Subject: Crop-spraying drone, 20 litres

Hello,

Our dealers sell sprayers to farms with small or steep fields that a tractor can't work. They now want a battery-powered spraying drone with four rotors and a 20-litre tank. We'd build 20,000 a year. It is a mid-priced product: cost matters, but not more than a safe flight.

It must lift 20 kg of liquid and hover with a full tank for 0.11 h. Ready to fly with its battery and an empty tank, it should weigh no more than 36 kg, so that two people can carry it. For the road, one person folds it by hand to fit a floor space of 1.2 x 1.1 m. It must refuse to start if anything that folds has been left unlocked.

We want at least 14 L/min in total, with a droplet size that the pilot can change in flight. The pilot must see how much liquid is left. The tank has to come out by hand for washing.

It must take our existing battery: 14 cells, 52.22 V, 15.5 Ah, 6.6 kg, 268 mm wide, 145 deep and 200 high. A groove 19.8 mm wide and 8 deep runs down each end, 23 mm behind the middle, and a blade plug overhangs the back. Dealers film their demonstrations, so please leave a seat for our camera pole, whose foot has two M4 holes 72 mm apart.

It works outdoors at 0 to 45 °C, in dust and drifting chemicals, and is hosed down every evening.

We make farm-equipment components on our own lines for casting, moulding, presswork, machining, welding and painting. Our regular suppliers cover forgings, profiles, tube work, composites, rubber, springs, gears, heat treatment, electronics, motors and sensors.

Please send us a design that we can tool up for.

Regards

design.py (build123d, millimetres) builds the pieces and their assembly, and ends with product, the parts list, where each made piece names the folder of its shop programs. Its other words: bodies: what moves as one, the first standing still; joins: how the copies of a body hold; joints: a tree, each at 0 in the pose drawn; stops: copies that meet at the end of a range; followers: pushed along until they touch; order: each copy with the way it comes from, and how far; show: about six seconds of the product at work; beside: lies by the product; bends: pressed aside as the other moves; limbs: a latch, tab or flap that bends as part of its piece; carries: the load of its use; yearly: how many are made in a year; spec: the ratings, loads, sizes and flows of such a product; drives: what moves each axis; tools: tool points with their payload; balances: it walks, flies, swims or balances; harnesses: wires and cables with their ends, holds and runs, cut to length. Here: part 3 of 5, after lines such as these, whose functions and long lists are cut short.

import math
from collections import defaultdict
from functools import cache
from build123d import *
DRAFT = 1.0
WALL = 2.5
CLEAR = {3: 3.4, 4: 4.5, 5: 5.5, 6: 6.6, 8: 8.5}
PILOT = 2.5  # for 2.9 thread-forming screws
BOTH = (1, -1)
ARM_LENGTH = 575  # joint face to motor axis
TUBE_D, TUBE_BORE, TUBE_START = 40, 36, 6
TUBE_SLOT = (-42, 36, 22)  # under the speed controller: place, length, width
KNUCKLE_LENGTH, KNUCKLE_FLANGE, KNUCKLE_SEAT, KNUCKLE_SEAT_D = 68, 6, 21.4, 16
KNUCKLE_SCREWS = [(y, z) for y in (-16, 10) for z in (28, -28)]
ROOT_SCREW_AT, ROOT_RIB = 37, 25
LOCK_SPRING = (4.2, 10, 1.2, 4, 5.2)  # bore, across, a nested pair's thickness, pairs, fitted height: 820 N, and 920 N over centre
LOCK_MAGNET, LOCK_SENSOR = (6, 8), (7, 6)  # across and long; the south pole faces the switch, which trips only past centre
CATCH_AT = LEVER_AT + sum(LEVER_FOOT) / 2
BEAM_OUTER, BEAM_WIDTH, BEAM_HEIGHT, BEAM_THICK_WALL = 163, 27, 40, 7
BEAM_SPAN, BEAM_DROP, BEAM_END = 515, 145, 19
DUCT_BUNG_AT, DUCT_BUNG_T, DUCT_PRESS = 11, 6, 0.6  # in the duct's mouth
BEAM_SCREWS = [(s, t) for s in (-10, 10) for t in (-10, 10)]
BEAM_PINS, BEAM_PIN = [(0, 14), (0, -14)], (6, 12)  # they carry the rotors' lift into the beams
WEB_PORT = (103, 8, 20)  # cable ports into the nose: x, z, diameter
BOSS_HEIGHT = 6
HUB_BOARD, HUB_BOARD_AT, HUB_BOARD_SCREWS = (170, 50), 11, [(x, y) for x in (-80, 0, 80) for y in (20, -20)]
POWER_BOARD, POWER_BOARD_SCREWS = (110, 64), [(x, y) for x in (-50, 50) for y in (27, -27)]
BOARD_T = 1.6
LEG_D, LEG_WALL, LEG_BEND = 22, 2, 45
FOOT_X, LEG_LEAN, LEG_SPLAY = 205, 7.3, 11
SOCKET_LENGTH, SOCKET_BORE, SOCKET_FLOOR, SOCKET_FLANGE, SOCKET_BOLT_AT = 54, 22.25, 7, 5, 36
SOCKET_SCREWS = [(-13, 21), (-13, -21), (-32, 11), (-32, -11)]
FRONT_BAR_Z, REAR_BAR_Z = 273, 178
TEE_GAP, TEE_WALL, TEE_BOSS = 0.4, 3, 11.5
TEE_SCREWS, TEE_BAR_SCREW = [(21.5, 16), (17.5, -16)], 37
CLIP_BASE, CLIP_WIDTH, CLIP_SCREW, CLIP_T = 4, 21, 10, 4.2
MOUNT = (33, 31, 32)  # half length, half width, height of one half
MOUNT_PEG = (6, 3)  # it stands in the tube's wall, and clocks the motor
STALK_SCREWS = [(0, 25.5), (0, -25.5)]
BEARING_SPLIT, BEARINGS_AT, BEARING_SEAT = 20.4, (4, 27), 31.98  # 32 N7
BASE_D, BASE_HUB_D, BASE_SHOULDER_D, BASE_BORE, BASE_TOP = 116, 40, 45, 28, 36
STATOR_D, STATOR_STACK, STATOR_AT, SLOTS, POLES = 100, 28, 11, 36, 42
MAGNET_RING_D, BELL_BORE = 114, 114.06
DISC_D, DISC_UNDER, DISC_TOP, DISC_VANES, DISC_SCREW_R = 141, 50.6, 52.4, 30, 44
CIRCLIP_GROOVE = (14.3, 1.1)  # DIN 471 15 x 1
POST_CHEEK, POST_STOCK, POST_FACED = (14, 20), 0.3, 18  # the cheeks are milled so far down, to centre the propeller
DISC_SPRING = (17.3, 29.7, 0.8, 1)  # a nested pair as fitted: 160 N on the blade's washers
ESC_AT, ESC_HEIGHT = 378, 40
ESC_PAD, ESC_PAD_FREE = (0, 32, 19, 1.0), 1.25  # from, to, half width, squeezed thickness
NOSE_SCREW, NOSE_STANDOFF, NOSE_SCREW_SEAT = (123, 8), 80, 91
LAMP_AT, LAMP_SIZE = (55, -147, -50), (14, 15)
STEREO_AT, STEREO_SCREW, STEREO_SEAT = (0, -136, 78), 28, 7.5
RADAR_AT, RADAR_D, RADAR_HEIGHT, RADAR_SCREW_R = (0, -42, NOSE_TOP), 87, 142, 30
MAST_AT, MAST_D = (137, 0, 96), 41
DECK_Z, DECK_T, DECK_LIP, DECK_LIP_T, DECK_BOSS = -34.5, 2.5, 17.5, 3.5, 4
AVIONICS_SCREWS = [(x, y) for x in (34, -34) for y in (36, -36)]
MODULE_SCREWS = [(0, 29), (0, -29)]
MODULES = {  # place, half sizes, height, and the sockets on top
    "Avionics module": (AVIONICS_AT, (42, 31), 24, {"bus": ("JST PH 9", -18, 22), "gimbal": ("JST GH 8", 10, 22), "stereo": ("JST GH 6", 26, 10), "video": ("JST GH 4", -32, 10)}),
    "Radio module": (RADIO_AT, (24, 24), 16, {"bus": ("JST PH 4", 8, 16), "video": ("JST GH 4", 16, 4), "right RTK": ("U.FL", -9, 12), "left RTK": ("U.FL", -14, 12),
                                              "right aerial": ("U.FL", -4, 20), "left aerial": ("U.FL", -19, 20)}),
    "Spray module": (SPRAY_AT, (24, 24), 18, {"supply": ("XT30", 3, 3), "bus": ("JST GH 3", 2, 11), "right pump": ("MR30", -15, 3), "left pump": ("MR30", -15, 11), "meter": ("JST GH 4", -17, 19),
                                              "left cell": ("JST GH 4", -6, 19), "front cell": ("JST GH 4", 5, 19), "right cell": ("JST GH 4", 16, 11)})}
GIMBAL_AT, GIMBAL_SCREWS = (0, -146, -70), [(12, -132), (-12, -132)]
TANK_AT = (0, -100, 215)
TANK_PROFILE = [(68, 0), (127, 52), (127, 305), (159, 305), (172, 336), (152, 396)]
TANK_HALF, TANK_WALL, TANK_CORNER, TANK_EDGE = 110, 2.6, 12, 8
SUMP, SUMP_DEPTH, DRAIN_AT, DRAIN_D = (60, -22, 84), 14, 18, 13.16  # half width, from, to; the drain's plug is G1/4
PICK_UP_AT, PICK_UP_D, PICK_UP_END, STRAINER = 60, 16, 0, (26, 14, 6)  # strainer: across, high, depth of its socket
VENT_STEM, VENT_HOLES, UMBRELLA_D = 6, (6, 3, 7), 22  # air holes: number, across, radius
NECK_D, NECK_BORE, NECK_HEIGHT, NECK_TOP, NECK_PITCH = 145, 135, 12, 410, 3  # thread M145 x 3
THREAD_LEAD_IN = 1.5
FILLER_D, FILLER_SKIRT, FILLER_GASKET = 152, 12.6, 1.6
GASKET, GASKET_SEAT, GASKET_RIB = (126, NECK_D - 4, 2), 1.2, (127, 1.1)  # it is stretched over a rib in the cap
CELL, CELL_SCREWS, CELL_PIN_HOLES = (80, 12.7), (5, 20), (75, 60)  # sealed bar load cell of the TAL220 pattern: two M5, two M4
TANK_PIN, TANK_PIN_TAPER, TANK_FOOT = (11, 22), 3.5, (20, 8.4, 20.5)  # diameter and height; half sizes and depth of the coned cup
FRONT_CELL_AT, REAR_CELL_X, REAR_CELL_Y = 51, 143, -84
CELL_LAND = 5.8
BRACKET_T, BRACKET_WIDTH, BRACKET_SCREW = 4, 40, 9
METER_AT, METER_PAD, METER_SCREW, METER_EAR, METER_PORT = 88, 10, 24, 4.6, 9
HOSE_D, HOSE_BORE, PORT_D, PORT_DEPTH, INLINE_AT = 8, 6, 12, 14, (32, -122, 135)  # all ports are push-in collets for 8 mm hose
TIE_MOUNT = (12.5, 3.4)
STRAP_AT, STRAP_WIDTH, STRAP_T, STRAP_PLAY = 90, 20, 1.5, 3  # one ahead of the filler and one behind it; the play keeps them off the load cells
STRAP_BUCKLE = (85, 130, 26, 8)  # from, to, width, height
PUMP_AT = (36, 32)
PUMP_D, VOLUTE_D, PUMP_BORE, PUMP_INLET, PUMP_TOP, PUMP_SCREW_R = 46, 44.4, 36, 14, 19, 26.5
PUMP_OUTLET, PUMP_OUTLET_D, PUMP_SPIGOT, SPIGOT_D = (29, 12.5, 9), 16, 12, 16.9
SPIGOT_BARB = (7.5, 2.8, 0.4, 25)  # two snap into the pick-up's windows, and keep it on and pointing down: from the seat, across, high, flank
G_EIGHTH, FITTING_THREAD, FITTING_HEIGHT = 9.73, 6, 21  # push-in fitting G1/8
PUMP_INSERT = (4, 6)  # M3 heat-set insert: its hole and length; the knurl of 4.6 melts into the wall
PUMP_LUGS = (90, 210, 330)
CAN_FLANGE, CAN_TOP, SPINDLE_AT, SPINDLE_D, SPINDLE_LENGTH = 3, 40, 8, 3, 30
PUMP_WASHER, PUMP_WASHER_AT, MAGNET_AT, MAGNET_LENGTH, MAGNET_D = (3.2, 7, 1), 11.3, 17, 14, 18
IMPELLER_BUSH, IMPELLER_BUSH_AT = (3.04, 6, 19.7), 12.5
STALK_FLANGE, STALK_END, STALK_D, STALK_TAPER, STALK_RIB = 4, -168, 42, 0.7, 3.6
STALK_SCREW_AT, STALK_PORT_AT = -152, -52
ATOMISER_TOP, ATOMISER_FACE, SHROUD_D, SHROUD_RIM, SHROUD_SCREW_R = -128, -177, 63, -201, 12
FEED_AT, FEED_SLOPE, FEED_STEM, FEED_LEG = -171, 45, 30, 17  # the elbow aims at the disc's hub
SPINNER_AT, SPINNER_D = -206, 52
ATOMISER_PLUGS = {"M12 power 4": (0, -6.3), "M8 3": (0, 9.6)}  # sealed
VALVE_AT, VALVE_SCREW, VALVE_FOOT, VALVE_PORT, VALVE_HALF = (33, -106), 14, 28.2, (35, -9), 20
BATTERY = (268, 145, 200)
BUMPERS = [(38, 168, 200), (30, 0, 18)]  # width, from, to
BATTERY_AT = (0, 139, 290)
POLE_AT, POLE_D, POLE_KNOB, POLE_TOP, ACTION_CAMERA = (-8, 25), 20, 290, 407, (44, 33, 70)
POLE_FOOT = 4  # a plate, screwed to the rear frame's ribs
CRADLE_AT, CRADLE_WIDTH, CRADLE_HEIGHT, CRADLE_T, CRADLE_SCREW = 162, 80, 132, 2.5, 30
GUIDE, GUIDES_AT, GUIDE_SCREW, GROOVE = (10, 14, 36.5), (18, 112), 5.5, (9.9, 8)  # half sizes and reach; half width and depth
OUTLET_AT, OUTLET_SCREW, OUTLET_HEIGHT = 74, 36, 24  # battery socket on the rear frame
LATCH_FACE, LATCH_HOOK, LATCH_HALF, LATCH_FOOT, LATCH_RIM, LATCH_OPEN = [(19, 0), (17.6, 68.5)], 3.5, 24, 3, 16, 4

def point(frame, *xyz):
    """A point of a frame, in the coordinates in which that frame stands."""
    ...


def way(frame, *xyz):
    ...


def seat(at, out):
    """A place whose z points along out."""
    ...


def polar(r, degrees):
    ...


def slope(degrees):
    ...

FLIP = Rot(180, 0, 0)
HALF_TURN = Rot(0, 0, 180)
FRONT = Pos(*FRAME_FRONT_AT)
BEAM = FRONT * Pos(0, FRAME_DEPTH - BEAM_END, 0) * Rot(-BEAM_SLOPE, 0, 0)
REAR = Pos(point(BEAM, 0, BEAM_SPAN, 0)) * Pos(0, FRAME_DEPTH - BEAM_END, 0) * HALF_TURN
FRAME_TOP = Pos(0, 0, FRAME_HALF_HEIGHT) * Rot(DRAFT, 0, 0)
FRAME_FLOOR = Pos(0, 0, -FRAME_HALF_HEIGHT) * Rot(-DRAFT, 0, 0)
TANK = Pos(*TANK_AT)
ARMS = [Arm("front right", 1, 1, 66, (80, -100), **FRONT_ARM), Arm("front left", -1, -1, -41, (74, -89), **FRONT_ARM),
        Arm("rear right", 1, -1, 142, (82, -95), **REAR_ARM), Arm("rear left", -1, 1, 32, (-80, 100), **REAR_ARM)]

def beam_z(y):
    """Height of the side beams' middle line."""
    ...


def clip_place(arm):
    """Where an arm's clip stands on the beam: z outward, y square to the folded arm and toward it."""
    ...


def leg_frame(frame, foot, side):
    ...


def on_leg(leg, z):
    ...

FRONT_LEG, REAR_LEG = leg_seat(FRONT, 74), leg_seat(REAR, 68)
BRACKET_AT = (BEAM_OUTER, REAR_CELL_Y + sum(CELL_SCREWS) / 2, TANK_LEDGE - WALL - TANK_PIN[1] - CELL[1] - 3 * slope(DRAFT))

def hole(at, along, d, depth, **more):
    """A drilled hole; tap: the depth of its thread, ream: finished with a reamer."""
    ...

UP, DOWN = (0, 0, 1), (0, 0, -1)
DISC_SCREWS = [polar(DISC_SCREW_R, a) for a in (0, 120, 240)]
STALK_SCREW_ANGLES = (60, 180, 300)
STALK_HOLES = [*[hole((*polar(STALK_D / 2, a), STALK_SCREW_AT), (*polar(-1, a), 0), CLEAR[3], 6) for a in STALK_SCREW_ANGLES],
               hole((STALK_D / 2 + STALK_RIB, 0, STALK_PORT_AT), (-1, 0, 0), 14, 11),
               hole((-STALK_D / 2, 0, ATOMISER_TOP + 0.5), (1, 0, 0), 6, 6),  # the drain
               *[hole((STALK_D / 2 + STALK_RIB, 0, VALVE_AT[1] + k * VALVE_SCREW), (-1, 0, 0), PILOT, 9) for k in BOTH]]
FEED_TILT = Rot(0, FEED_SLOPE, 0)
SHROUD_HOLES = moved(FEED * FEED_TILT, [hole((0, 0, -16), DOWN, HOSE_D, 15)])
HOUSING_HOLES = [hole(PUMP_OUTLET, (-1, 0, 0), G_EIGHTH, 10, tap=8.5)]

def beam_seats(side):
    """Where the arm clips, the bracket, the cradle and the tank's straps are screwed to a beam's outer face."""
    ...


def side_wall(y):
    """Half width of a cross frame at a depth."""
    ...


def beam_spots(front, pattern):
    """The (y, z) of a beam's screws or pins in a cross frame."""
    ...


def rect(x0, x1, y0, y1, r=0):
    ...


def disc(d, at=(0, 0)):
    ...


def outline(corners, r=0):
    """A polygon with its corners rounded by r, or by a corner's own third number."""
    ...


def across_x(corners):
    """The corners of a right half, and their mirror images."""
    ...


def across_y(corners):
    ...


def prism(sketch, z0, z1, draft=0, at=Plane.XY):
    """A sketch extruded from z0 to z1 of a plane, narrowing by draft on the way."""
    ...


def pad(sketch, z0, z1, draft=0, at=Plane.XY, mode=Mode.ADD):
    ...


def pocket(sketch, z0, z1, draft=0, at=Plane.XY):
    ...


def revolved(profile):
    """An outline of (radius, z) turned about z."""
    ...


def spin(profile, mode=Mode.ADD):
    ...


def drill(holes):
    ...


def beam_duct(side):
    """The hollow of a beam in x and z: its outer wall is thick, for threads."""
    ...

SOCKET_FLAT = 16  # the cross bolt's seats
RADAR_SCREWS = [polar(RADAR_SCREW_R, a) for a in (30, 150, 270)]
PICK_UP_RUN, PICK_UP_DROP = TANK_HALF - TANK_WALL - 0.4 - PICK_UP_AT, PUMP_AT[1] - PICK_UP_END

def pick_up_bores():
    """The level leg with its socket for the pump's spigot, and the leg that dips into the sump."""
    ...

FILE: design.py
def make_pick_up():
    """x toward its pump, y up."""
    with BuildPart() as elbow:
        pad(disc(PICK_UP_D + 1), -PICK_UP_D / 2 - 0.5, PICK_UP_RUN, at=Plane.YZ)
        pad(disc(PUMP_INLET + 7.6), PICK_UP_RUN - PUMP_SPIGOT, PICK_UP_RUN, at=Plane.YZ)
        pad(disc(PICK_UP_D), 0, PICK_UP_DROP, at=Plane.XZ)
        add(list(pick_up_bores()), mode=Mode.SUBTRACT)
        for k in BOTH:  # windows for the spigot's barbs
            pocket(disc(SPIGOT_BARB[1] + 0.3, (TANK_HALF - PICK_UP_AT - SPIGOT_BARB[0], 0)), k * (SPIGOT_D / 2 + 3), k * PUMP_INLET / 2, DRAFT)
    return elbow.part


def make_filler_neck():  # its thread is turned, and it is welded on
    r, bore = NECK_D / 2, NECK_BORE / 2
    with BuildPart() as neck:
        spin([(bore, 0), (r - THREAD_LEAD_IN, 0), (r, -THREAD_LEAD_IN), (r, -NECK_HEIGHT), (bore, -NECK_HEIGHT)])
    return neck.part


def make_filler_cap(raw=False):  # its thread is turned
    r, cored = FILLER_D / 2 - 1.5, NECK_D / 2 - 1.8
    with BuildPart() as cap:
        spin([(VENT_STEM / 2, 0), (cored - 0.15, 0), (cored, -FILLER_SKIRT), (r, -FILLER_SKIRT), (r - 0.2, WALL, 2), (VENT_STEM / 2, WALL)])
        with PolarLocations(VENT_HOLES[2], VENT_HOLES[0]):
            pocket(disc(VENT_HOLES[1]), 0, WALL)
        rib, high = GASKET_RIB[0] / 2, GASKET_RIB[1]
        spin([(rib, 0), (rib, 0.2 - high), (rib - 0.2, -high), (rib - 1.4, -high), (rib - 1.5, 0)])
        with PolarLocations(0, 24):
            pad(rect(r - 1.5, FILLER_D / 2, -1.6, 1.6, 0.6), -FILLER_SKIRT, 0, DRAFT)
        for k in BOTH:
            pad(rect(k * 16, k * 58, -1.2, 1.2, 1), WALL - 0.5, WALL + 1.5, 1.5)
        if not raw:
            pocket(disc(NECK_D), -FILLER_SKIRT, -GASKET_SEAT)
    return cap.part


def make_filler_gasket():
    return ring(*GASKET)


def make_meter_pad():
    with BuildPart() as plate:
        pad(rect(-METER_SCREW - 7, METER_SCREW + 7, -12, 12, 4), 0, WALL, 2)
        for k in BOTH:
            pad(disc(7.2, (k * METER_SCREW, 0)), 1, METER_PAD, DRAFT)
            pocket(disc(PILOT, (k * METER_SCREW, 0)), METER_PAD, 1, 0.6)
    return plate.part


PUMP_SCREWS = [polar(PUMP_SCREW_R, a) for a in PUMP_LUGS]


def pump_chamber():
    r = PUMP_BORE / 2
    with BuildPart() as chamber:
        spin([(0, -PUMP_SPIGOT), (PUMP_INLET / 2 + 0.1, -PUMP_SPIGOT), (PUMP_INLET / 2, -TANK_WALL), (PUMP_INLET / 2 + 0.1, 3), (r - 0.2, 3, 1), (r + 0.1, PUMP_TOP - 1.6), (r + 2.7, PUMP_TOP - 1.6), (r + 2.8, PUMP_TOP), (0, PUMP_TOP)])
        pocket(disc(PUMP_WASHER[1]), -TANK_WALL, PUMP_WASHER_AT, 0.6)  # a spider steadies the spindle and takes the impeller's thrust
        for angle in PUMP_LUGS:
            pocket(rect(0, PUMP_INLET / 2 + 1, -1, 1), -TANK_WALL, 2.8, DRAFT, Rot(0, 0, angle))
        pad(disc(SPINDLE_D + 0.3), PUMP_WASHER_AT, -TANK_WALL, 0.6)
    return chamber.part


def pump_outlet_bore():
    return prism(disc(HOSE_BORE + 0.6, PUMP_OUTLET[1:]), PUMP_OUTLET[0], 6, 0.6, Plane.YZ)


def make_pump_housing(raw=False):
    (reach, y, middle), r = PUMP_OUTLET, VOLUTE_D / 2
    (barb_at, across, high, flank), spigot, collar = SPIGOT_BARB, SPIGOT_D / 2, PUMP_INLET / 2 + 1.92
    with BuildPart() as housing:
        spin([(0, -PUMP_SPIGOT), (spigot - 0.06, -PUMP_SPIGOT), (spigot + 0.04, -TANK_WALL), (collar - 0.03, -TANK_WALL), (collar, 0), (r - 1.5, 0), (r, middle), (r - 0.1, PUMP_TOP), (0, PUMP_TOP)])
        for k in BOTH:
            pad(disc(across + 2 * high / slope(flank), (0, -barb_at)), k * (spigot - high), k * (spigot + high), 90 - flank, Plane.XZ)
        for angle, at in zip(PUMP_LUGS, PUMP_SCREWS):
            pad(rect(r - 1, PUMP_SCREW_R, -1.3, 1.3), middle, PUMP_TOP, DRAFT, Rot(0, 0, angle))
            pad(disc(8.2, at), middle, PUMP_TOP, DRAFT)
        pad(disc(11, (y, middle)), 5, reach, at=Plane.YZ)
        pad(disc(PUMP_OUTLET_D, (y, middle)), reach - 11, reach, at=Plane.YZ)
        pad(disc(PUMP_OUTLET_D, (y, middle)), reach - 11, reach - 16, 30, Plane.YZ)
        add([pump_chamber(), pump_outlet_bore()], mode=Mode.SUBTRACT)
        for at in PUMP_SCREWS:
            pocket(disc(PUMP_INSERT[0] + 0.07, at), PUMP_TOP, middle + 2, 0.55)
        if not raw:
            drill(HOUSING_HOLES)
    return housing.part


def make_pump_can():
    top = PUMP_TOP + CAN_FLANGE
    with BuildPart() as can:
        spin([(0, CAN_TOP), (11.3, CAN_TOP, 1), (11.6, top), (PUMP_D / 2 - 0.1, top), (PUMP_D / 2, PUMP_TOP), (PUMP_BORE / 2 - 0.05, PUMP_TOP), (PUMP_BORE / 2 - 0.2, PUMP_TOP - 3),
              (PUMP_BORE / 2 - 2, PUMP_TOP - 3), (PUMP_BORE / 2 - 2.1, PUMP_TOP), (10.1, PUMP_TOP), (9.8, CAN_TOP - 2), (3.4, CAN_TOP - 2), (3.3, 32.4), (SPINDLE_D / 2, 32.4), (SPINDLE_D / 2, CAN_TOP - 2), (0, CAN_TOP - 2)])
        for angle, at in zip(PUMP_LUGS, PUMP_SCREWS):
            pad(rect(PUMP_D / 2 - 3, PUMP_SCREW_R + 4.2, -4.2, 4.2, 2), PUMP_TOP, top, DRAFT, Rot(0, 0, angle))
            pocket(disc(CLEAR[3], at), PUMP_TOP, top)
    return can.part


def magnet_bore():
    return flatted(10, 4.4)


def make_impeller():
    with BuildPart() as impeller:
        top = MAGNET_AT + MAGNET_LENGTH
        spin([(0, 13), (16.5, 13), (16.4, 15), (MAGNET_D / 2 + 0.1, 15), (MAGNET_D / 2, MAGNET_AT), (0, MAGNET_AT)])
        pad(magnet_bore(), MAGNET_AT, top)
        pad(disc(13), top, top + 1)
        with PolarLocations(0, 6):
            pad(outline([(5, -2), (10, -1.2), (15.9, 3.3), (15.1, 4.7), (9.4, 0.4), (5, -0.4)]), 13, 3.8, DRAFT)
        pocket(disc(IMPELLER_BUSH[1]), 13, top + 1)
    return impeller.part


# ---------------------------------------------------------------- atomiser
def stalk_r(z):
    return STALK_D / 2 + (z + MOUNT[2]) * slope(STALK_TAPER)


def stalk_bore():
    return prism(disc(STALK_D - 2 * WALL), -MOUNT[2], STALK_END, STALK_TAPER)


def stalk_rib():
    """The valve's screws bite in it."""
    return prism(rect(STALK_D / 2 - 5, STALK_D / 2 + STALK_RIB, -3.6, 3.6), -MOUNT[2], VALVE_AT[1] - VALVE_SCREW - 5, STALK_TAPER)


def make_atomiser_stalk(raw=False):
    top = -MOUNT[2]
    with BuildPart() as stalk:
        pad(rect(-29, 29, -31, 31, 5), top, top - STALK_FLANGE, 2)
        pad(disc(STALK_D), top, STALK_END, STALK_TAPER)
        add(stalk_rib())
        add(stalk_bore(), mode=Mode.SUBTRACT)
        for at in STALK_SCREWS:
            pocket(disc(CLEAR[4] + 0.2, at), top - STALK_FLANGE, top, DRAFT)
        if not raw:
            drill(STALK_HOLES)
    return stalk.part


SHROUD_SCREWS = [polar(SHROUD_SCREW_R, a) for a in STALK_SCREW_ANGLES]


def shroud_room():
    return revolved([(0, ATOMISER_FACE - 2), (18.3, ATOMISER_FACE - 2, 1), (18.7, -193), (SHROUD_D / 2 - 2.4, SHROUD_RIM + 1), (SHROUD_D / 2 - 2.2, SHROUD_RIM), (0, SHROUD_RIM)])


def make_atomiser_shroud(raw=False):
    with BuildPart() as shroud:
        spin([(4, ATOMISER_FACE), (20.7, ATOMISER_FACE), (21.2, -191.6, 2), (SHROUD_D / 2 - 0.1, SHROUD_RIM + 2.4), (SHROUD_D / 2, SHROUD_RIM), (4, SHROUD_RIM)])
        add(shroud_room(), mode=Mode.SUBTRACT)
        for at in SHROUD_SCREWS:
            pocket(disc(CLEAR[3], at), ATOMISER_FACE - 3, ATOMISER_FACE)
        if not raw:
            drill(SHROUD_HOLES)
    return shroud.part


def flatted(d, flat):
    """A shaft's section with one flat."""
    with BuildSketch() as sketch:
        Circle(d / 2)
        with Locations((flat + d / 2, 0)):
            Rectangle(d, d, mode=Mode.SUBTRACT)
    return sketch.sketch


def make_atomiser_disc():
    with BuildPart() as spinner:
        spin([(CLEAR[3] / 2, 0), (SPINNER_D / 2, 0), (SPINNER_D / 2 - 0.1, 1.8), (5.2, 1.8, 2), (4.8, 11), (CLEAR[3] / 2, 11)])
        pocket(flatted(6.22, 2.61), 11, 2, 0.6)
        with PolarLocations(0, 24):
            pad(rect(11, SPINNER_D / 2 - 0.6, -0.5, 0.5), 1.5, 3.8, 2)
        with PolarLocations(0, 6):
            pad(rect(9, 15, -0.8, 0.8), 0, -5, 2)
    return spinner.part


# ---------------------------------------------------------------- standard parts
HEADS = {"ISO4762": {3: (5.5, 3, 2.5), 4: (7, 4, 3), 5: (8.5, 5, 4)},  # across, high, key
         "ISO7380": {3: (5.7, 1.65, 2), 4: (7.6, 2.2, 2.5), 5: (9.5, 2.75, 3), 6: (10.5, 3.3, 4)},
         "TAPPING": {2.9: (5.5, 2.4, 2)}}
NUTS = {3: (5.5, 2.4, 4), 4: (7, 3.2, 5), 5: (8, 4.7, 6.2), 6: (10, 5.2, 7)}  # ISO 10511: flats, hexagon's height, height


def hexagon(flats):
    with BuildSketch() as sketch:
        RegularPolygon(flats / 2, 6, major_radius=False)
    return sketch.sketch


def ring(bore, d, height):
    with BuildPart() as part:
        with BuildSketch():
            Circle(d / 2)
            Circle(bore / 2, mode=Mode.SUBTRACT)
        extrude(amount=height)
    return part.part


def rod(d, z0, z1):
    with BuildPart() as part:
        pad(disc(d), z0, z1)
        chamfer(part.edges().filter_by(GeomType.CIRCLE), 0.3)
    return part.part


def screw(standard, d, length):
    across, high, key = HEADS[standard][d]
    r, head = d / 2, across / 2
    tip = [(0.3, -length), (r, 0.8 * d - length)] if standard == "TAPPING" else [(0.77 * r, -length), (r, 0.12 * d - length)]
    crown = [(head, 0.9 * high), (0.9 * head, high)] if standard == "ISO4762" else [(head, 0.2 * high), (0.85 * head, 0.6 * high), (0.55 * head, high)]
    with BuildPart() as part:
        spin([(0, -length), *tip, (r, 0), (head, 0), *crown, (0, high)])
        pocket(hexagon(key), 0.45 * high, high)
    return part.part


def lock_nut(d):
    flats, body, height = NUTS[d]
    with BuildPart() as nut:
        pad(hexagon(flats), 0, body)
        pad(disc(0.94 * flats), body, height, 14)
        Hole(d / 2)
    return nut.part


def thin_nut(d, flats, height):
    with BuildPart() as nut:
        pad(hexagon(flats), 0, height)
        Hole(d / 2)
    return nut.part


def spring_pin(d, length):
    with BuildPart() as pin:
        spin([(0.3 * d, 0), (d / 2, 0), (d / 2, 1.2 - length), (d / 2 - 0.4, -length), (0.3 * d, -length)])
        pocket(rect(0, d, -0.4, 0.4), -length, 0)
    return pin.part


def flanged_bush(seat_d, length, flange, wall):  # sold oversize; its rolled joint is left out
    bore, r = seat_d / 2 - wall, seat_d / 2 + 0.02
    with BuildPart() as bush:
        spin([(bore, wall - length), (r - 0.2, wall - length), (r, wall - length + 0.6), (r, 0), (flange / 2, 0), (flange / 2, wall), (bore + 0.5, wall), (bore, wall - 0.5)])
    return bush.part


def make_disc_spring():
    bore, d, thickness, fitted = DISC_SPRING
    with BuildPart() as spring:
        spin([(bore / 2, fitted - thickness), (d / 2, 0), (d / 2, thickness), (bore / 2, fitted)])
    return spring.part


def make_lock_spring():  # each nested pair is drawn as one disc
    bore, d, thickness, pairs, fitted = LOCK_SPRING
    pitch = fitted / pairs
    with BuildPart() as stack:
        for n in range(pairs):
            inner, outer = (n * pitch + (pitch - thickness) * ((n + k) % 2) for k in (0, 1))
            spin([(bore / 2, inner), (bore / 2 + 0.2, inner), (d / 2 - 0.2, outer), (d / 2, outer), (d / 2, outer + thickness), (d / 2 - 0.2, outer + thickness),
                  (bore / 2 + 0.2, inner + thickness), (bore / 2, inner + thickness)])
    return stack.part


def make_standoff():
    with BuildPart() as standoff:
        pad(hexagon(7), 0, NOSE_STANDOFF)
        pad(disc(4), -8, 0)
        pocket(disc(4), NOSE_STANDOFF - 12, NOSE_STANDOFF)
    return standoff.part


def make_teeter_bolt():
    with BuildPart() as bolt:
        grip = 2 * POST_CHEEK[1]
        spin([(0, 4.5), (4.6, 4.5), (5, 4.1), (5, 0), (2.98, 0), (2.98, -grip), (2.5, -grip), (2.5, -grip - 9.5), (0, -grip - 9.5)])
        pocket(hexagon(3), 2, 4.5)
    return bolt.part


def make_circlip():
    inner = CIRCLIP_GROOVE[0] / 2
    with BuildPart() as clip:
        pad(disc(2 * inner + 3.5, (0, 0.4)), 0, 1)
        pad(rect(-5, 5, -inner - 3.4, -4, 1), 0, 1)
        pocket(disc(2 * inner), 0, 1)
        pocket(rect(-1.65, 1.65, -15, 0), 0, 1)
        for k in BOTH:
            pocket(disc(1.7, (k * 3.35, -8.4)), 0, 1)
    return clip.part


def make_pump_seal():
    with BuildPart() as seal:
        Torus(PUMP_BORE / 2 + 1, 1)
    return seal.part


def make_vent_valve():
    """The umbrella lies on the air holes inside the cap: the pumps' suction lifts it, and sloshing liquid shuts it."""
    stem, rim = VENT_STEM / 2, UMBRELLA_D / 2
    with BuildPart() as valve:
        spin([(0, -2.4), (stem, -2.2), (rim, -0.4), (rim, 0.1), (rim - 0.8, 0.1), (stem, -1.2), (stem, WALL), (stem + 1.2, WALL), (stem - 0.6, WALL + 3), (0, WALL + 3)])
    return valve.part


def make_strainer():  # its mesh is drawn as windows
    d, height, socket = STRAINER
    with BuildPart() as basket:
        pad(disc(d), socket - height, socket)
        pocket(disc(PICK_UP_D - 0.06), 0, socket)
        pocket(disc(PICK_UP_D - 3), -1, 0)
        pocket(disc(d - 3), socket - height + 1, -1)
        with PolarLocations(0, 8):
            pocket(rect(6, d, -2.2, 2.2), socket - height, -1)
    return basket.part


def make_drain_boss():
    with BuildPart() as boss:
        spin([(DRAIN_D / 2, -TANK_WALL), (8.9, -TANK_WALL), (8.9, 0), (14, 0), (14, 2), (10.5, 3), (10.5, 7), (DRAIN_D / 2, 7)])
    return boss.part


def make_drain_plug():
    with BuildPart() as plug:
        spin([(0, -8), (DRAIN_D / 2 - 0.8, -8), (DRAIN_D / 2, -7.2), (DRAIN_D / 2, 0), (10, 0), (10, 3), (0, 3)])
        pad(rect(-10, 10, -1.5, 1.5, 1), 3, 10)
    return plug.part


def make_hose_fitting():
    with BuildPart() as fitting:
        spin([(0, -FITTING_THREAD), (G_EIGHTH / 2 - 0.5, -FITTING_THREAD), (G_EIGHTH / 2, 0.5 - FITTING_THREAD), (G_EIGHTH / 2, 0), (6.9, 0), (6.9, 18.5), (4.95, 18.5), (4.95, 19.6),
              (6, 19.6), (6, FITTING_HEIGHT), (0, FITTING_HEIGHT)])
        pad(hexagon(14), 0, 5)
        pocket(disc(HOSE_BORE), -FITTING_THREAD, FITTING_HEIGHT)
        pocket(disc(HOSE_D), 2.5, FITTING_HEIGHT)
    return fitting.part


def make_grommet():
    r = WEB_PORT[2] / 2
    with BuildPart() as grommet:
        spin([(r - 2.5, -2, 0.5), (r, -2), (r + 1.2, 0), (r, 0), (r, WALL), (r + 2.5, WALL), (r + 2.5, WALL + 2, 1), (r - 2.5, WALL + 2, 0.5)])
    return grommet.part

# ---------------------------------------------------------------- bought units
def arm_tube(arm):
    x, length, width = TUBE_SLOT
    with BuildPart() as tube:
        pad(disc(TUBE_D), TUBE_START, ARM_LENGTH + MOUNT[0] - 2, at=Plane.YZ)
        pocket(disc(TUBE_BORE), 0, 2 * ARM_LENGTH, at=Plane.YZ)
        pocket(rect(ESC_AT + x - length / 2, ESC_AT + x + length / 2, -width / 2, width / 2, 8), 0, TUBE_D)
        pocket(disc(CLEAR[4], (ROOT_SCREW_AT, 0)), -TUBE_D, TUBE_D)
        pocket(disc(LOCK_SENSOR[0], (CATCH_AT, 0)), 0, arm.fold_side * TUBE_D, at=Plane.XZ)
        pocket(disc(MOUNT_PEG[0]), -TUBE_D, TUBE_D, at=arm.tube.inverse() * arm.tip)
    return tube.part


def make_lock_sensor():
    d, length = LOCK_SENSOR
    return rod(d - 0.1, TUBE_D / 2 - 0.3 - length, TUBE_D / 2 - 0.3)


def make_stator_core():
    with BuildPart() as core:
        with BuildSketch(Plane.XY.offset(STATOR_AT)):
            Circle(38)
            with PolarLocations(43, SLOTS):
                Rectangle(12, 3.2)
            with PolarLocations(STATOR_D / 2 - 0.8, SLOTS):
                Rectangle(1.4, 6.6)
            Circle(BASE_HUB_D / 2 + 0.03, mode=Mode.SUBTRACT)
            with PolarLocations(28.5, 10):
                Circle(5, mode=Mode.SUBTRACT)
        extrude(amount=STATOR_STACK)
    return core.part


def make_stator_winding():
    top = STATOR_AT + STATOR_STACK
    with BuildPart() as winding:
        with PolarLocations(0, SLOTS):
            add(prism(rect(38.4, 48.2, -3.1, 3.1), STATOR_AT - 2.5, top + 2.5) - prism(rect(30, 55, -1.6, 1.6), STATOR_AT, top))
        spin([(40, STATOR_AT - 3), (45, STATOR_AT - 3), (45, STATOR_AT - 1.5), (40, STATOR_AT - 1.5)])
        pad(rect(-48, -41, -9.5, 9.5, 1), 1, STATOR_AT - 2)
    return winding.part


def make_magnet_ring():
    with BuildPart() as magnets:
        with BuildSketch(Plane.XY.offset(STATOR_AT)):
            Circle(MAGNET_RING_D / 2)
            Circle(STATOR_D / 2 + 3.5, mode=Mode.SUBTRACT)
            with PolarLocations(STATOR_D / 2 + 2.3, POLES):
                Rectangle(3.6, 6.2)
        extrude(amount=STATOR_STACK)
    return magnets.part


def make_thermal_pad():
    x0, x1, half, _ = ESC_PAD
    with BuildPart() as sheet:
        pad(rect(x0, x1, -half, half), BOARD_T, BOARD_T + ESC_PAD_FREE)
    return sheet.part


OUTLET = Pos(point(REAR * FRAME_TOP, 0, OUTLET_AT, 0))


def battery_groove(side, back):  # off the middle, so that the battery goes in one way only
    y = back * (CRADLE_AT - BATTERY_AT[1])
    return rect(side * (BATTERY[0] / 2 - GROOVE[1]), side * BATTERY[0], y - GROOVE[0], y + GROOVE[0])


def make_battery():
    width, depth, height = (size / 2 for size in BATTERY)
    height *= 2
    _, plug_y, plug_z = point(Pos(*BATTERY_AT).inverse() * OUTLET, 0, 0, OUTLET_HEIGHT + 0.5)
    with BuildPart() as pack:
        pad(rect(2 - width, width - 2, 2 - depth, depth - 2, 8), 0, height - 4)
        for k in BOTH:
            for reach, low, high in BUMPERS:
                pocket(rect(k * (width - reach), k * width, -depth, depth), low, high)
            pocket(battery_groove(k, 1), 0, height)
            for x in (24, 100, 112):
                pocket(rect(k * x - 0.8, k * x + 0.8, 20, height - 34), depth - 3, depth, at=Plane.XZ)
            for z in (22, 70, 120):
                pocket(disc(5, (k * 119, z)), depth - 5, depth, at=Plane.XZ)
        pocket(disc(10, (0, 148)), depth - 3, depth, at=Plane.XZ)  # its breather
        for z in (18, 61, 104):  # the air duct between the two blocks of cells
            for k in BOTH:
                pocket(disc(4, (k * 11, z - 4)), depth - 5, depth, at=Plane.XZ)
            for k in range(3):
                pocket(rect(-14, 14, z + 12.5 * k, z + 12.5 * k + 10.5), depth - 16, depth, at=Plane.XZ)
        pad(rect(-70, 70, height - 14, height + 22, 10), -50, -28, at=Plane.XZ)  # handle
        pocket(rect(-56, 56, height - 4, height + 11, 4), -50, -28, at=Plane.XZ)
        pad(rect(-32, 32, depth - 10, plug_y + 18, 5), plug_z, plug_z + 46)  # its plug
        for k in BOTH:
            pocket(rect(k * 9, k * 12, plug_y - 10.5, plug_y + 10.5), plug_z, plug_z + 20)
    return pack.part


def battery_bumper(reach, low, high):
    x, y = BATTERY[0] / 2, BATTERY[1] / 2
    with BuildPart() as bumper:
        pad(outline(across_y([(x - reach, y), (x, y, 10)])), low, high)
        for k in BOTH:
            pocket(battery_groove(1, k), low, high)
    return bumper.part


def make_battery_shoulder():
    return battery_bumper(*BUMPERS[0])


def make_battery_foot():
    return battery_bumper(*BUMPERS[1])


def make_action_camera():
    """The camera stands upright on its pole and looks toward +y."""
    width, depth, height = ACTION_CAMERA
    low = POLE_TOP + 30
    with BuildPart() as camera:
        tilt = Rot(DRAFT, 0, 0)
        foot = tilt * Pos(-POLE_AT[0], 0)
        pad(rect(-OUTLET_SCREW - 7, OUTLET_SCREW + 7, -20, 20, 8), 0, POLE_FOOT, at=foot)
        for k in BOTH:
            pocket(disc(CLEAR[4], (k * OUTLET_SCREW, 0)), 0, POLE_FOOT, at=foot)
        pad(disc(34), POLE_FOOT, POLE_FOOT + 8, 30, tilt)
        pad(disc(POLE_D), 3, POLE_TOP)
        pad(disc(9, (0, POLE_KNOB)), 0, 36, at=Plane.YZ)
        pad(disc(22, (0, POLE_KNOB)), 34, 54, 20, Plane.YZ)
        pad(rect(-5, 5, -7.5, 7.5), POLE_TOP, low - 8)
        pad(disc(7, (0, POLE_TOP + 14)), -9, 28, at=Plane.YZ)
        pad(disc(19, (0, POLE_TOP + 14)), 27, 35, at=Plane.YZ)
        pad(rect(-16, 16, -13, 13, 3), low - 9, low)
        pad(rect(-width / 2, width / 2, low, low + height, 8), -depth / 2, depth / 2, at=Plane.XZ)
        pad(disc(29, (6, low + height - 17)), -depth / 2, -depth / 2 - 7, 5, Plane.XZ)
        pocket(rect(-10, 12, low + 8, low + 32, 2), -depth / 2, 0.6 - depth / 2, at=Plane.XZ)
    return camera.part


def make_battery_socket():
    tilt = OUTLET.inverse() * REAR * FRAME_TOP * Pos(0, OUTLET_AT)
    with BuildPart() as socket:
        pad(rect(-OUTLET_SCREW - 7, OUTLET_SCREW + 7, -17, 17, 4), 0, 3, at=tilt)
        pad(rect(-28, 28, -16, 16, 4), 2, OUTLET_HEIGHT)
        pad(disc(24), 1, -5, at=tilt)
        for k in BOTH:
            pad(rect(k * 9, k * 12, -10, 10), OUTLET_HEIGHT, OUTLET_HEIGHT + 18)
            pocket(disc(CLEAR[4], (k * OUTLET_SCREW, 0)), 0, 3, at=tilt)
    return socket.part


CONTROLLER_FACE = Pos(0, -24, 33) * Rot(68, 0, 0)


def make_hand_controller():
    face = CONTROLLER_FACE
    with BuildPart() as remote:
        pad(outline(across_x([(97, -58, 14), (97, 28, 20), (68, 64, 8)])), 0, -20, at=face)
        pocket(rect(-64, 64, -32, 55, 2), -1, 0, at=face)
        for k in BOTH:
            pocket(disc(27, (k * 80, 10)), 0, -4, 30, face)
            pad(disc(7, (k * 80, 10)), -5, 14, at=face)
            for x in (24, 32, 40):  # status lights
                pocket(rect(k * x - 3.2, k * x + 3.2, -44, -42.4), -0.6, 0, at=face)
            for at in ((72, -11), (72, -19), (72, -27), (86, -19), (72, -43), (72, 34)):
                pad(disc(6.5, (k * at[0], at[1])), 0, 2, at=face)
            pad(rect(k * 62, k * 71, 6, 15, 3), 40, 180)  # aerials
            pad(rect(k * 56, k * 90, -12, 62, 10), 0, 40)  # grips
        pad(rect(-74, 74, -4, 50, 6), 8, 58)
    return remote.part


def make_controller_screen():
    with BuildPart() as screen:
        pad(rect(-64, 64, -32, 55, 2), -1, 0, at=CONTROLLER_FACE)
    return screen.part


def make_front_radar():
    r = RADAR_D / 2
    with BuildPart() as radar:
        spin([(0, 0), (9, 0), (9, 0.8), (24, 0.8), (24, 0), (r - 1, 0), (r, 2), (r, 13), (r - 0.8, 13), (r - 0.8, 14), (r, 14), (r, 24), (0, 24)])
        for at in RADAR_SCREWS:
            pocket(disc(3, at), 0, 8)
    return radar.part


def make_radome():
    with BuildPart() as dome:
        spin([(0, 24), (RADAR_D / 2 + 0.5, 24), (RADAR_D / 2 - 2.5, RADAR_HEIGHT, 5), (0, RADAR_HEIGHT)])
    return dome.part


def make_rear_radar():
    with BuildPart() as radar:
        pad(disc(76, (46, -46)), -62, 62, at=Plane.YZ)
        fillet(radar.edges().filter_by(GeomType.CIRCLE), 5)
        pad(rect(-OUTLET_SCREW - 8, OUTLET_SCREW + 8, 14, 101, 5), 0, -3)
        pad(rect(-30, 30, 16, 70, 5), 0, -24)
        for k in BOTH:
            pocket(disc(CLEAR[4], (k * OUTLET_SCREW, 94)), -3, 0)
    return radar.part


def make_stereo_camera():
    with BuildPart() as bar:
        pad(rect(-72, 72, -9.5, 9.5, 9), 0, 9)
        pad(rect(-50, 50, -10.5, 10.5, 2), 0, 11)
        pad(disc(3, (37, -5)), 11, 11.5)  # its status light
        for k in BOTH:
            pad(disc(16, (k * 62, 0)), 9, 13, 10)
            pocket(disc(10, (k * 62, 0)), 13, 11, 30)
            pocket(disc(CLEAR[3], (k * STEREO_SCREW, 0)), 0, 11)
            pocket(disc(6.4, (k * STEREO_SCREW, 0)), STEREO_SEAT, 11)
    return bar.part


def make_lamp():
    with BuildPart() as lamp:
        pad(rect(-LAMP_SIZE[0] / 2 + 0.05, LAMP_SIZE[0] / 2 - 0.05, -LAMP_SIZE[1] / 2 + 0.05, LAMP_SIZE[1] / 2 - 0.05, 2), -30, 6, 0.6)
        split(bisect_by=Plane.XY.offset(-18))
        pocket(disc(10), 6, 5, 40)
    return lamp.part


def make_rtk_antenna():
    with BuildPart() as antenna:
        spin([(0, -9), (4, -9), (4, 0), (MAST_D / 2 + 0.5, 0), (MAST_D / 2 + 0.5, 4), (16.8, 4.5), (15.5, 31, 2.5), (0, 31)])
    return antenna.part


def make_link_aerial():
    with BuildPart() as aerial:
        spin([(0, 8), (3, 8), (3, 0), (5.2, 0), (5.2, -12), (4.5, -13), (4.2, -56, 2), (0, -56)])
    return aerial.part


PLUG_SIZES = {"JST GH": (1.25, 1.4, 4.4, 3), "JST PH": (2, 2, 4.7, 4.5), "JST XH": (2.5, 2.5, 5.9, 5),  # pitch, ends, across, deep
              "XT30": (0, 10.4, 5.4, 6), "MR30": (0, 11.9, 5.7, 6), "U.FL": (0, 3.2, 3.2, 0.8)}


def plug_mouths(sockets, z):
    for by, x, y in sockets:
        pitch, ends, across, deep = PLUG_SIZES[by[:6]]
        half = (ends + pitch * int(by[7:] or 0)) / 2
        pocket(rect(x - half, x + half, y - across / 2, y + across / 2), z - deep, z)


def finned_module(name, screws, fins):
    _, (half_x, half_y), height, sockets = MODULES[name]
    with BuildPart() as module:
        pad(rect(-half_x, half_x, -half_y, half_y, 3), 0, height)
        with Locations((0, -half_y / 2 - 1)), GridLocations(5, 0, fins, 1):
            pad(rect(-0.8, 0.8, 3 - half_y / 2, half_y / 2 - 3), height, height + 5)
        for x, y in screws:
            pad(rect(x - 5, x + 5, y - math.copysign(8, y), y + math.copysign(4, y), 2), 0, 3)
            pocket(disc(CLEAR[3], (x, y)), 0, 3)
        plug_mouths(sockets.values(), height)
    return module.part


def make_tie_mount():
    half, height = TIE_MOUNT[0] / 2, TIE_MOUNT[1]
    with BuildPart() as mount:
        pad(rect(-half, half, -half, half, 1), 0, 1.2)
        pad(rect(-4, 4, -2.5, 2.5), 1.2, height)
        pocket(rect(-2.1, 2.1, -3, 3), 1.2, height - 1)
    return mount.part


def make_avionics_module():
    return finned_module("Avionics module", AVIONICS_SCREWS, 15)


def make_radio_module():
    return finned_module("Radio module", MODULE_SCREWS, 8)


def make_spray_module():
    return finned_module("Spray module", MODULE_SCREWS, 8)


def make_gimbal_base():
    top = DECK_Z - GIMBAL_AT[2]
    with BuildPart() as base:
        pad(rect(-22, 22, 4, 62, 3), 19, top)
        pad(rect(-22, 22, 22, 62, 3), -2, 20)
        for k in BOTH:
            pad(outline([(-11, -11, 8), (24, -2), (24, 20), (4, 20), (-11, 13)]), k * 16.5, k * 22, at=Plane.YZ)
            pocket(disc(10, (k * 13, 44)), -2, 0, 30)  # the downward stereo pair
        pocket(disc(6.1), -20, 20, at=Plane.YZ)
        for x, y in GIMBAL_SCREWS:
            pocket(disc(3, (x, y - GIMBAL_AT[1])), top - 8, top)
    return base.part


def make_gimbal_camera():
    with BuildPart() as camera:
        pad(rect(-13, 13, -13, 13, 6), -16, 16, at=Plane.YZ)
        pad(disc(6), -19.9, 19.9, at=Plane.YZ)
        pad(disc(14), 12, 16, 8, Plane.XZ)
        pocket(disc(9), 16, 14.5, 30, Plane.XZ)
    return camera.part


def make_load_cell():
    length, side = CELL
    with BuildPart() as cell:
        pad(rect(-side / 2, side / 2, 0, length), 0, side)
        for y in (36, 44):
            pocket(disc(9.6, (y, side / 2)), -side, side, at=Plane.YZ)
        for y in CELL_SCREWS:
            pocket(disc(5, (0, y)), 0, side)
        for y in CELL_PIN_HOLES:
            pocket(disc(4, (0, y)), 0, side)
    return cell.part


def make_tank_pin():
    r, height = TANK_PIN[0] / 2, TANK_PIN[1]
    with BuildPart() as pin:
        spin([(0, -8), (2, -8), (2, 0), (r, 0), (r - height * slope(TANK_PIN_TAPER), height, 1.5), (0, height)])
        pocket(hexagon(2.5), height - 3, height)
    return pin.part


def tank_strap(k):
    """It crosses the tank's roof from beam to beam; k: 1 behind the filler, -1 ahead of it."""
    (shoulder, middle), (roof, top) = [(x + STRAP_PLAY, z) for x, z in TANK_PROFILE[-2:]]
    x, t, top, foot = BEAM_OUTER, STRAP_T, top + STRAP_PLAY, beam_z(TANK_AT[1] + k * STRAP_AT) - TANK_AT[2]
    near, far, width, height = STRAP_BUCKLE
    with BuildPart() as strap:
        pad(outline(across_x([(roof, top), (shoulder, middle), (x, foot + 12), (x, foot - 8), (x + t, foot - 8), (x + t, foot + 12), (shoulder + t, middle), (roof + t, top + t)])),
            -STRAP_WIDTH / 2, STRAP_WIDTH / 2, at=Plane.XZ)
        pad(rect(near, far, -width / 2, width / 2, 2), top, top + height)
        pocket(disc(CLEAR[4], (0, foot)), -x - t, x + t, at=Plane.YZ)
    return strap.part


def make_flow_meter():
    with BuildPart() as meter:
        pad(rect(-18, 18, -28, 28, 3), 0, 26)
        pad(rect(-15, 15, 26, 42, 2), 4, 22)
        pad(rect(-METER_SCREW - 5, METER_SCREW + 5, -6, 6, 3), 0, METER_EAR)
        for k in BOTH:
            pad(disc(PORT_D, (k * METER_PORT, 13)), -50, 34, at=Plane.XZ)
            pocket(disc(HOSE_BORE, (k * METER_PORT, 13)), -50, 34, at=Plane.XZ)
            for mouth in (-50, 34):
                pocket(disc(HOSE_D, (k * METER_PORT, 13)), mouth, mouth - math.copysign(PORT_DEPTH, mouth), at=Plane.XZ)
            pocket(disc(CLEAR[3], (k * METER_SCREW, 0)), 0, METER_EAR)
    return meter.part


def make_pump_motor():
    foot = PUMP_TOP + CAN_FLANGE
    with BuildPart() as motor:
        spin([(18.5, foot), (21, foot), (21, 68, 2), (0, 68), (0, 62), (2.53, 62), (2.53, 45), (18.5, 45)])
        for angle, at in zip(PUMP_LUGS, PUMP_SCREWS):
            pad(rect(19, PUMP_SCREW_R + 4, -4, 4, 1), foot, foot + 3, at=Rot(0, 0, angle))
            pocket(disc(CLEAR[3], at), foot, foot + 3)
    return motor.part


def make_pump_rotor():
    with BuildPart() as rotor:
        spin([(12.2, 23), (17.5, 23), (17.5, 44), (4, 44), (4, 44.9), (2.5, 44.9), (2.5, 61.9), (0, 61.9), (0, CAN_TOP + 1), (12.2, CAN_TOP + 1)])
    return rotor.part


def make_impeller_magnet():
    with BuildPart() as magnet:
        pad(disc(MAGNET_D), MAGNET_AT, MAGNET_AT + MAGNET_LENGTH)
        pocket(magnet_bore(), MAGNET_AT, MAGNET_AT + MAGNET_LENGTH)
    return magnet.part


def make_atomiser_motor():
    body = stalk_r(STALK_END) - WALL - 0.05
    with BuildPart() as motor:
        spin([(3.03, ATOMISER_FACE), (22.5, ATOMISER_FACE, 1.5), (22.5, STALK_END, 1.5), (body, STALK_END), (body, ATOMISER_TOP, 2), (0, ATOMISER_TOP), (0, -140), (3.03, -140)])
        for at, (d, deep) in zip(ATOMISER_PLUGS.values(), ((12, 9), (8, 7))):
            pocket(disc(d, at), ATOMISER_TOP - deep, ATOMISER_TOP)
            pad(disc(0.68 * d, at), ATOMISER_TOP - deep, ATOMISER_TOP - 0.5)
        drill([hole((*polar(body + 0.5, a), STALK_SCREW_AT), (*polar(-1, a), 0), 3, 8) for a in STALK_SCREW_ANGLES])
        drill([hole((x, y, ATOMISER_FACE), UP, 3, 8) for x, y in SHROUD_SCREWS])
    return motor.part


def make_atomiser_rotor():
    with BuildPart() as rotor:
        pad(disc(6), SPINNER_AT + 11, -140.1)
        pad(flatted(6, 2.5), SPINNER_AT + 2, SPINNER_AT + 11)
        pocket(disc(3), SPINNER_AT + 2, SPINNER_AT + 10)
    return rotor.part


def make_spray_valve():
    x, z = VALVE_AT
    with BuildPart() as valve:
        pad(rect(-6, 6, z - 19, z + 19, 2), 20, VALVE_FOOT, at=Plane.YZ)
        pad(rect(22, x + 8, -15, 9, 3), z - 9, z + 9)
        pad(disc(17, (x, z)), -26, 0, at=Plane.XZ)
        pad(disc(PORT_D, VALVE_PORT), z - VALVE_HALF, z + VALVE_HALF)
        pocket(disc(HOSE_BORE, VALVE_PORT), z - VALVE_HALF, z + VALVE_HALF)
        split(bisect_by=Plane((stalk_r(z) + STALK_RIB, 0, z), z_dir=(1, 0, -slope(STALK_TAPER))))
        for k in BOTH:
            pocket(disc(CLEAR[3], (0, z + k * VALVE_SCREW)), 20, VALVE_FOOT, at=Plane.YZ)
            pocket(disc(HOSE_D, VALVE_PORT), z + k * VALVE_HALF, z + k * (VALVE_HALF - PORT_DEPTH))
    return valve.part


def make_feed_elbow():
    with BuildPart() as elbow:
        pad(disc(HOSE_D - 0.1), -FEED_STEM, 0, at=FEED_TILT)
        pad(disc(PORT_D - 0.4), -12, 0, at=FEED_TILT)
        pad(disc(PORT_D), 0, FEED_LEG)
        pad(disc(PORT_D + 1), -5.5, 5.5, at=Plane.XZ)
        pocket(disc(HOSE_BORE), -FEED_STEM, 1.5, at=FEED_TILT)
        pocket(disc(HOSE_BORE + 0.4), -1.5, FEED_LEG)
        pocket(disc(HOSE_D), FEED_LEG - PORT_DEPTH, FEED_LEG)
    return elbow.part


# ---------------------------------------------------------------- where each copy stands, and how it gets there
PLACES, BODIES, TIES = defaultdict(list), defaultdict(list, frame=[]), {}
JOINS, JOINTS, STOPS, DRIVES, BENDS, BESIDE, LIMBS, FOLLOWERS = [], [], [], [], [], [], [], []


def stand(piece, body, place):
    PLACES[piece].append(place)
    BODIES[body].append(f"{piece}-{len(PLACES[piece])}")
    return BODIES[body][-1]


class Bench:
    """A run of assembly steps: the whole drone, or a group that is built aside."""

    def __init__(self, name="", body="frame"):
        self.name, self.body, self.steps = name, body, []

    def step(self, copies, come, travel):
        self.steps.append({"put": copies, "from": come, "travel": travel})

    def put(self, piece, place, come=UP, travel=60, body=None, **joins):
        """Adds one copy, which comes from its own direction come; joins name what it is joined to, and how."""
        copy = stand(piece, body or self.body, place)
        self.step([copy], way(place, *come), travel)
        JOINS.extend([copy, other, kind] for kind, other in joins.items())
        return copy

    def fasten(self, piece, places, body=None, travel=25):
        """Adds screws, nuts or washers, each along its own axis."""
        copies = [stand(piece, body or self.body, place) for place in places]
        for copy, place in zip(copies, places):
            if copy != copies[0] and (self.steps[-1]["from"] - way(place, *UP)).length < 1e-6:
                self.steps[-1]["put"].append(copy)
            else:
                self.step([copy], way(place, *UP), travel)
        return copies

    def unit(self, parts, place, come=UP, travel=60):
        """Adds the (piece, body) parts of one bought unit together."""
        copies = [stand(piece, body or self.body, place) for piece, body in parts]
        self.step(copies, way(place, *come), travel)
        return copies

    def tie(self, name, place, d, piece="Tie mount", **joins):
        """Adds a mount for a cable tie round a bundle of diameter d, which runs along the place's x."""
        TIES[name] = dict(tie=self.put(piece, place, travel=10, **joins), at=point(place, 0, 0, TIE_MOUNT[1] + d / 2), along=way(place, 1, 0, 0))

    def take(self, group, come, travel):
        self.steps.append({"group": group.name, "steps": group.steps})
        self.step(["@" + group.name], Vector(come), travel)


def hinge(name, on, moves, place, axis=UP, **more):
    JOINTS.append(dict(name=name, type="hinge", on=on, moves=moves, at=place.position, axis=way(place, *axis), **more))


def limb(name, of, box, place, at, axis, angle):
    """What lies in the box bends about its root; all is given in the piece, which stands at place."""
    LIMBS.append(dict(name=name, of=of, box=box, at=point(place, *at), axis=way(place, *axis), range=[0, angle]))


def over(frame, spots, z):
    return [frame * Pos(x, y, z) for x, y in spots]


def under(frame, spots, z):
    return [frame * Pos(x, y, z) * FLIP for x, y in spots]


ALONG_X, TOWARD_FRONT = Plane.YZ.location, Plane.XZ.location
HUB_BOARD_PLACE = FRONT * Pos(0, -BOSS_HEIGHT, HUB_BOARD_AT) * TOWARD_FRONT
POWER_BOARD_PLACE = REAR * Pos(0, WALL + BOSS_HEIGHT, 0) * HALF_TURN * TOWARD_FRONT
LATCH = REAR * FRAME_TOP * Pos(0, OUTLET_AT, 3) * HALF_TURN
DECK = FRONT * Pos(0, 0, DECK_Z + DECK_T)
METER = TANK * Pos(0, -TANK_HALF - METER_PAD, METER_AT) * TOWARD_FRONT
PUMPS = [TANK * Pos(k * PUMP_AT[0], TANK_HALF, PUMP_AT[1]) * Rot(-90, 0, 0) * Rot(0, 0, -90) for k in BOTH]  # outlets upward: the air leaves as they fill
CELLS = [FRONT * FRAME_FLOOR * Pos(0, FRONT_CELL_AT, CELL_LAND), *[Pos(k * REAR_CELL_X, REAR_CELL_Y, BRACKET_AT[2]) for k in BOTH]]


def duct_bungs(side):
    x = side * (BEAM_OUTER - BEAM_WIDTH / 2) + sum(beam_duct(side)[:2]) / 2
    return [BEAM * Pos(x, y + DUCT_BUNG_T / 2) * TOWARD_FRONT for y in (DUCT_BUNG_AT, BEAM_SPAN - DUCT_BUNG_AT)]


def build_cell(bench, place, base):
    bench.put("Load cell", place, (0, 1, 0))
    bench.fasten("Cap screw M5x12, thread lock", under(place, [(0, y) for y in CELL_SCREWS], -base))
    bench.fasten("Tank pin, thread lock", [place * Pos(0, CELL_PIN_HOLES[0], CELL[1])])


def build_frame(main):
    main.put("Front frame", FRONT)
    for k, piece in zip(BOTH, ("Right beam", "Left beam")):
        main.put(piece, BEAM * Pos(k * (BEAM_OUTER - BEAM_WIDTH / 2), 0), (0, 1, 0))
    main.put("Rear frame", REAR, (0, -1, 0))
    for front, frame in ((True, FRONT), (False, REAR)):
        for k in BOTH:
            pins = main.fasten("Spring pin", [frame * seat((k * side_wall(y), y, z), (k, 0, 0)) for y, z in beam_spots(front, BEAM_PINS)])
            JOINS.extend([pin, f"{'Front' if front else 'Rear'} frame-1", "press"] for pin in pins)
            main.fasten("Cap screw M5x12, thread lock", [frame * seat((k * side_wall(y), y, z), (k, 0, 0)) for y, z in beam_spots(front, BEAM_SCREWS)])
    for arm in ARMS:
        bushed = Bench(f"{arm.name} knuckle")
        knuckle = bushed.put("Knuckle", arm.hinge)
        for turn in (Location(), FLIP):
            bushed.put("Hinge bush", arm.pivot * turn * Pos(0, 0, KNUCKLE_SEAT), travel=15, press=knuckle)
        main.take(bushed, way(arm.hinge, 1, 0, 0), 60)
        main.fasten("Cap screw M5x12, thread lock", over(arm.hinge * ALONG_X, KNUCKLE_SCREWS, KNUCKLE_FLANGE - KNUCKLE_LENGTH))
    for k in BOTH:
        main.put("Grommet", FRONT * Pos(k * WEB_PORT[0], WALL, WEB_PORT[1]) * TOWARD_FRONT, travel=15)
    front_floor, rear_floor, lengthwise = FRONT * FRAME_FLOOR * Pos(0, 0, WALL), REAR * FRAME_FLOOR * Pos(0, 0, WALL), Rot(0, 0, 90)
    for k, side in zip(BOTH, ("right", "left")):
        main.tie(f"front {side}", front_floor * Pos(k * 95, 80), 10, glue="Front frame-1")
        main.tie(f"rear {side}", rear_floor * Pos(k * 10, 82 + k * 8), 10.5, glue="Rear frame-1")
        beam, middle = f"{side.capitalize()} beam-1", BEAM * Pos(k * (BEAM_OUTER - BEAM_WIDTH / 2 - 3), 0)
        main.tie(f"{side} cell", middle * Pos(0, 50, BEAM_HEIGHT / 2) * lengthwise, 3, glue=beam)
        for name, y in (("front", 210), ("middle", 350), ("rear", 482)):
            main.tie(f"{side} hose {name}", middle * Pos(0, y, -BEAM_HEIGHT / 2) * lengthwise * FLIP, HOSE_D, glue=beam)
    main.tie("front cell", front_floor * Pos(50, 26), 3, glue="Front frame-1")
    main.tie("trunk", rear_floor * Pos(85, 52), 6, glue="Rear frame-1")
    main.tie("tank loom", FRONT * FRAME_FLOOR * Pos(0, 92) * lengthwise * FLIP, 7, glue="Front frame-1")
    main.put("Power board", POWER_BOARD_PLACE, travel=120)
    main.fasten("Cap screw M3x8, thread lock", over(POWER_BOARD_PLACE, POWER_BOARD_SCREWS, BOARD_T))
    main.put("Distribution board", HUB_BOARD_PLACE)
    main.fasten("Cap screw M3x8, thread lock", over(HUB_BOARD_PLACE, HUB_BOARD_SCREWS, BOARD_T))
    main.put("Battery socket", OUTLET)
    latch = main.put("Battery latch", LATCH)
    limb("battery latch", latch, [[-LATCH_HALF, 10, LATCH_RIM + 1], [LATCH_HALF, 25, 85]], LATCH, (0, LATCH_FACE[0][0] + 1.5, LATCH_RIM + 1), (-1, 0, 0), LATCH_OPEN)
    main.fasten("Cap screw M4x12, thread lock", over(LATCH, [(k * OUTLET_SCREW, 0) for k in BOTH], LATCH_FOOT))
    main.put("Rear radar", REAR * FRAME_FLOOR, DOWN)
    main.fasten("Cap screw M4x10, thread lock", under(REAR * FRAME_FLOOR, [(k * OUTLET_SCREW, 94) for k in BOTH], -3))
    build_cell(main, CELLS[0], CELL_LAND)
    for k in BOTH:
        spots, out = beam_seats(k), Vector(k, 0, 0)
        for name, arm in zip(("upper", "lower"), (arm for arm in ARMS if arm.side == k)):
            main.put(f"{name.capitalize()} arm clip", clip_place(arm))
            main.fasten("Cap screw M4x10, thread lock", [seat(at + out * CLIP_BASE, out) for at in spots[name]])
        weigher = Bench("right scale" if k > 0 else "left scale")
        weigher.put("Cell bracket", Pos(k * BRACKET_AT[0], *BRACKET_AT[1:]) * Rot(0, 0, 90 - 90 * k))
        build_cell(weigher, CELLS[k], BRACKET_T)
        main.take(weigher, out, 60)
        main.fasten("Button screw M4x8, thread lock", [seat(at + out * BRACKET_T, out) for at in spots["bracket"]])


def close_ducts(main):
    """The looms have been drawn through the beams with their plugs on; the slit bungs go round them and into the mouths."""
    for k, beam in zip(BOTH, ("Right beam-1", "Left beam-1")):
        for place, come in zip(duct_bungs(k), (UP, DOWN)):
            bung = main.put("Duct bung", place, press=beam)
            main.steps[-1] = {"put": [bung], "path": [way(place, *come) * 34, Vector(-k * 40, 0, 0)]}


def build_landing_gear(main):
    legs = [(frame, foot, k) for frame, foot in ((FRONT, FRONT_LEG), (REAR, REAR_LEG)) for k in BOTH]
    for side, pair in ((1, (legs[0], legs[3])), (-1, (legs[1], legs[2]))):
        gear = Bench("right hoop" if side > 0 else "left hoop")
        gear.put("Leg hoop", Pos(side * FOOT_X, 0, LEG_D / 2) * Rot(0, -side * LEG_LEAN, 0) * ALONG_X)
        for frame, foot, k in pair:
            leg = leg_frame(frame, foot, k)
            gear.put("Leg socket A" if k > 0 else "Leg socket B", leg)
            gear.fasten("Cap screw M4x40", [leg * seat((0, -SOCKET_FLAT, -SOCKET_BOLT_AT), (0, -1, 0))], travel=45)
            gear.fasten("Lock nut M4", [leg * seat((0, SOCKET_FLAT, -SOCKET_BOLT_AT), (0, 1, 0))])
        main.take(gear, DOWN, 80)
        for frame, foot, k in pair:
            main.fasten("Cap screw M4x12, thread lock", under(frame * FRAME_FLOOR, [(k * (foot[0] + x), foot[1] + y) for x, y in SOCKET_SCREWS], -SOCKET_FLANGE))
    for piece, height, pair in (("Front cross bar", FRONT_BAR_Z, legs[:2]), ("Rear cross bar", REAR_BAR_Z, legs[2:])):
        tees = []
        for leg in (leg_frame(*leg) for leg in pair):
            inward = Vector(-math.copysign(1, leg.position.X), 0, 0)
            tees.append(Plane(on_leg(leg, height), x_dir=inward, z_dir=inward.cross(way(leg, *UP))).location)
        main.put(piece, tees[0] * Pos(abs(tees[0].position.X), 0))
        for tee in tees:
            main.put("Tee half A", tee, travel=30)
            main.put("Tee half B", tee * FLIP, travel=30)
            outside = way(tee, *UP).Y * tee.position.Y > 0
            heads, nuts, k = (over, under, 1) if outside else (under, over, -1)
            for bolt, spots, z in (("Cap screw M3x12", TEE_SCREWS, TEE_GAP + TEE_WALL), ("Cap screw M3x30", [(TEE_BAR_SCREW, 0)], TEE_BOSS)):
                main.fasten(bolt, heads(tee, spots, k * z), travel=35)
                main.fasten("Lock nut M3", nuts(tee, spots, -k * z))


def build_motor(arm):
    spinning, at = f"{arm.name} rotor", arm.motor
    rotor = Bench(spinning, spinning)
    bell = rotor.put("Motor bell", arm.rotor)
    shaft = rotor.put("Motor shaft", arm.rotor, press=bell)
    magnets = rotor.put("Magnet ring", arm.rotor, DOWN, glue=bell)
    rotor.put("Wave washer", at * Pos(0, 0, BASE_TOP), DOWN)
    rotor.put("Cooling disc", arm.rotor)
    rotor.fasten("Button screw M3x8, thread lock", over(arm.rotor, DISC_SCREWS, DISC_TOP))
    motor = Bench(f"{arm.name} motor", f"{arm.name} arm")
    base = motor.put("Motor base", at)
    for z, come in zip(BEARINGS_AT, (DOWN, UP)):
        outer, inner = motor.unit([("Bearing outer ring", None), ("Bearing inner ring", spinning)], at * Pos(0, 0, z), come)
        JOINS.extend([[outer, base, "press"], [inner, shaft, "glue"]])  # the retaining compound cures under the wave washer's preload
    core, _ = motor.unit([("Stator core", None), ("Stator winding", None)], at)
    JOINS.append([core, base, "glue"])
    motor.take(rotor, way(at, *UP), 70)  # balanced to G6.3 before it goes in
    motor.put("Circlip", at * Pos(0, 0, BEARINGS_AT[0] - 1), DOWN, 15, spinning, snap=shaft)
    hinge(spinning, motor.body, spinning, at)
    DRIVES.append(dict(joint=spinning, by=[core, magnets], rated=9, peak=17, speed=18000))
    return motor
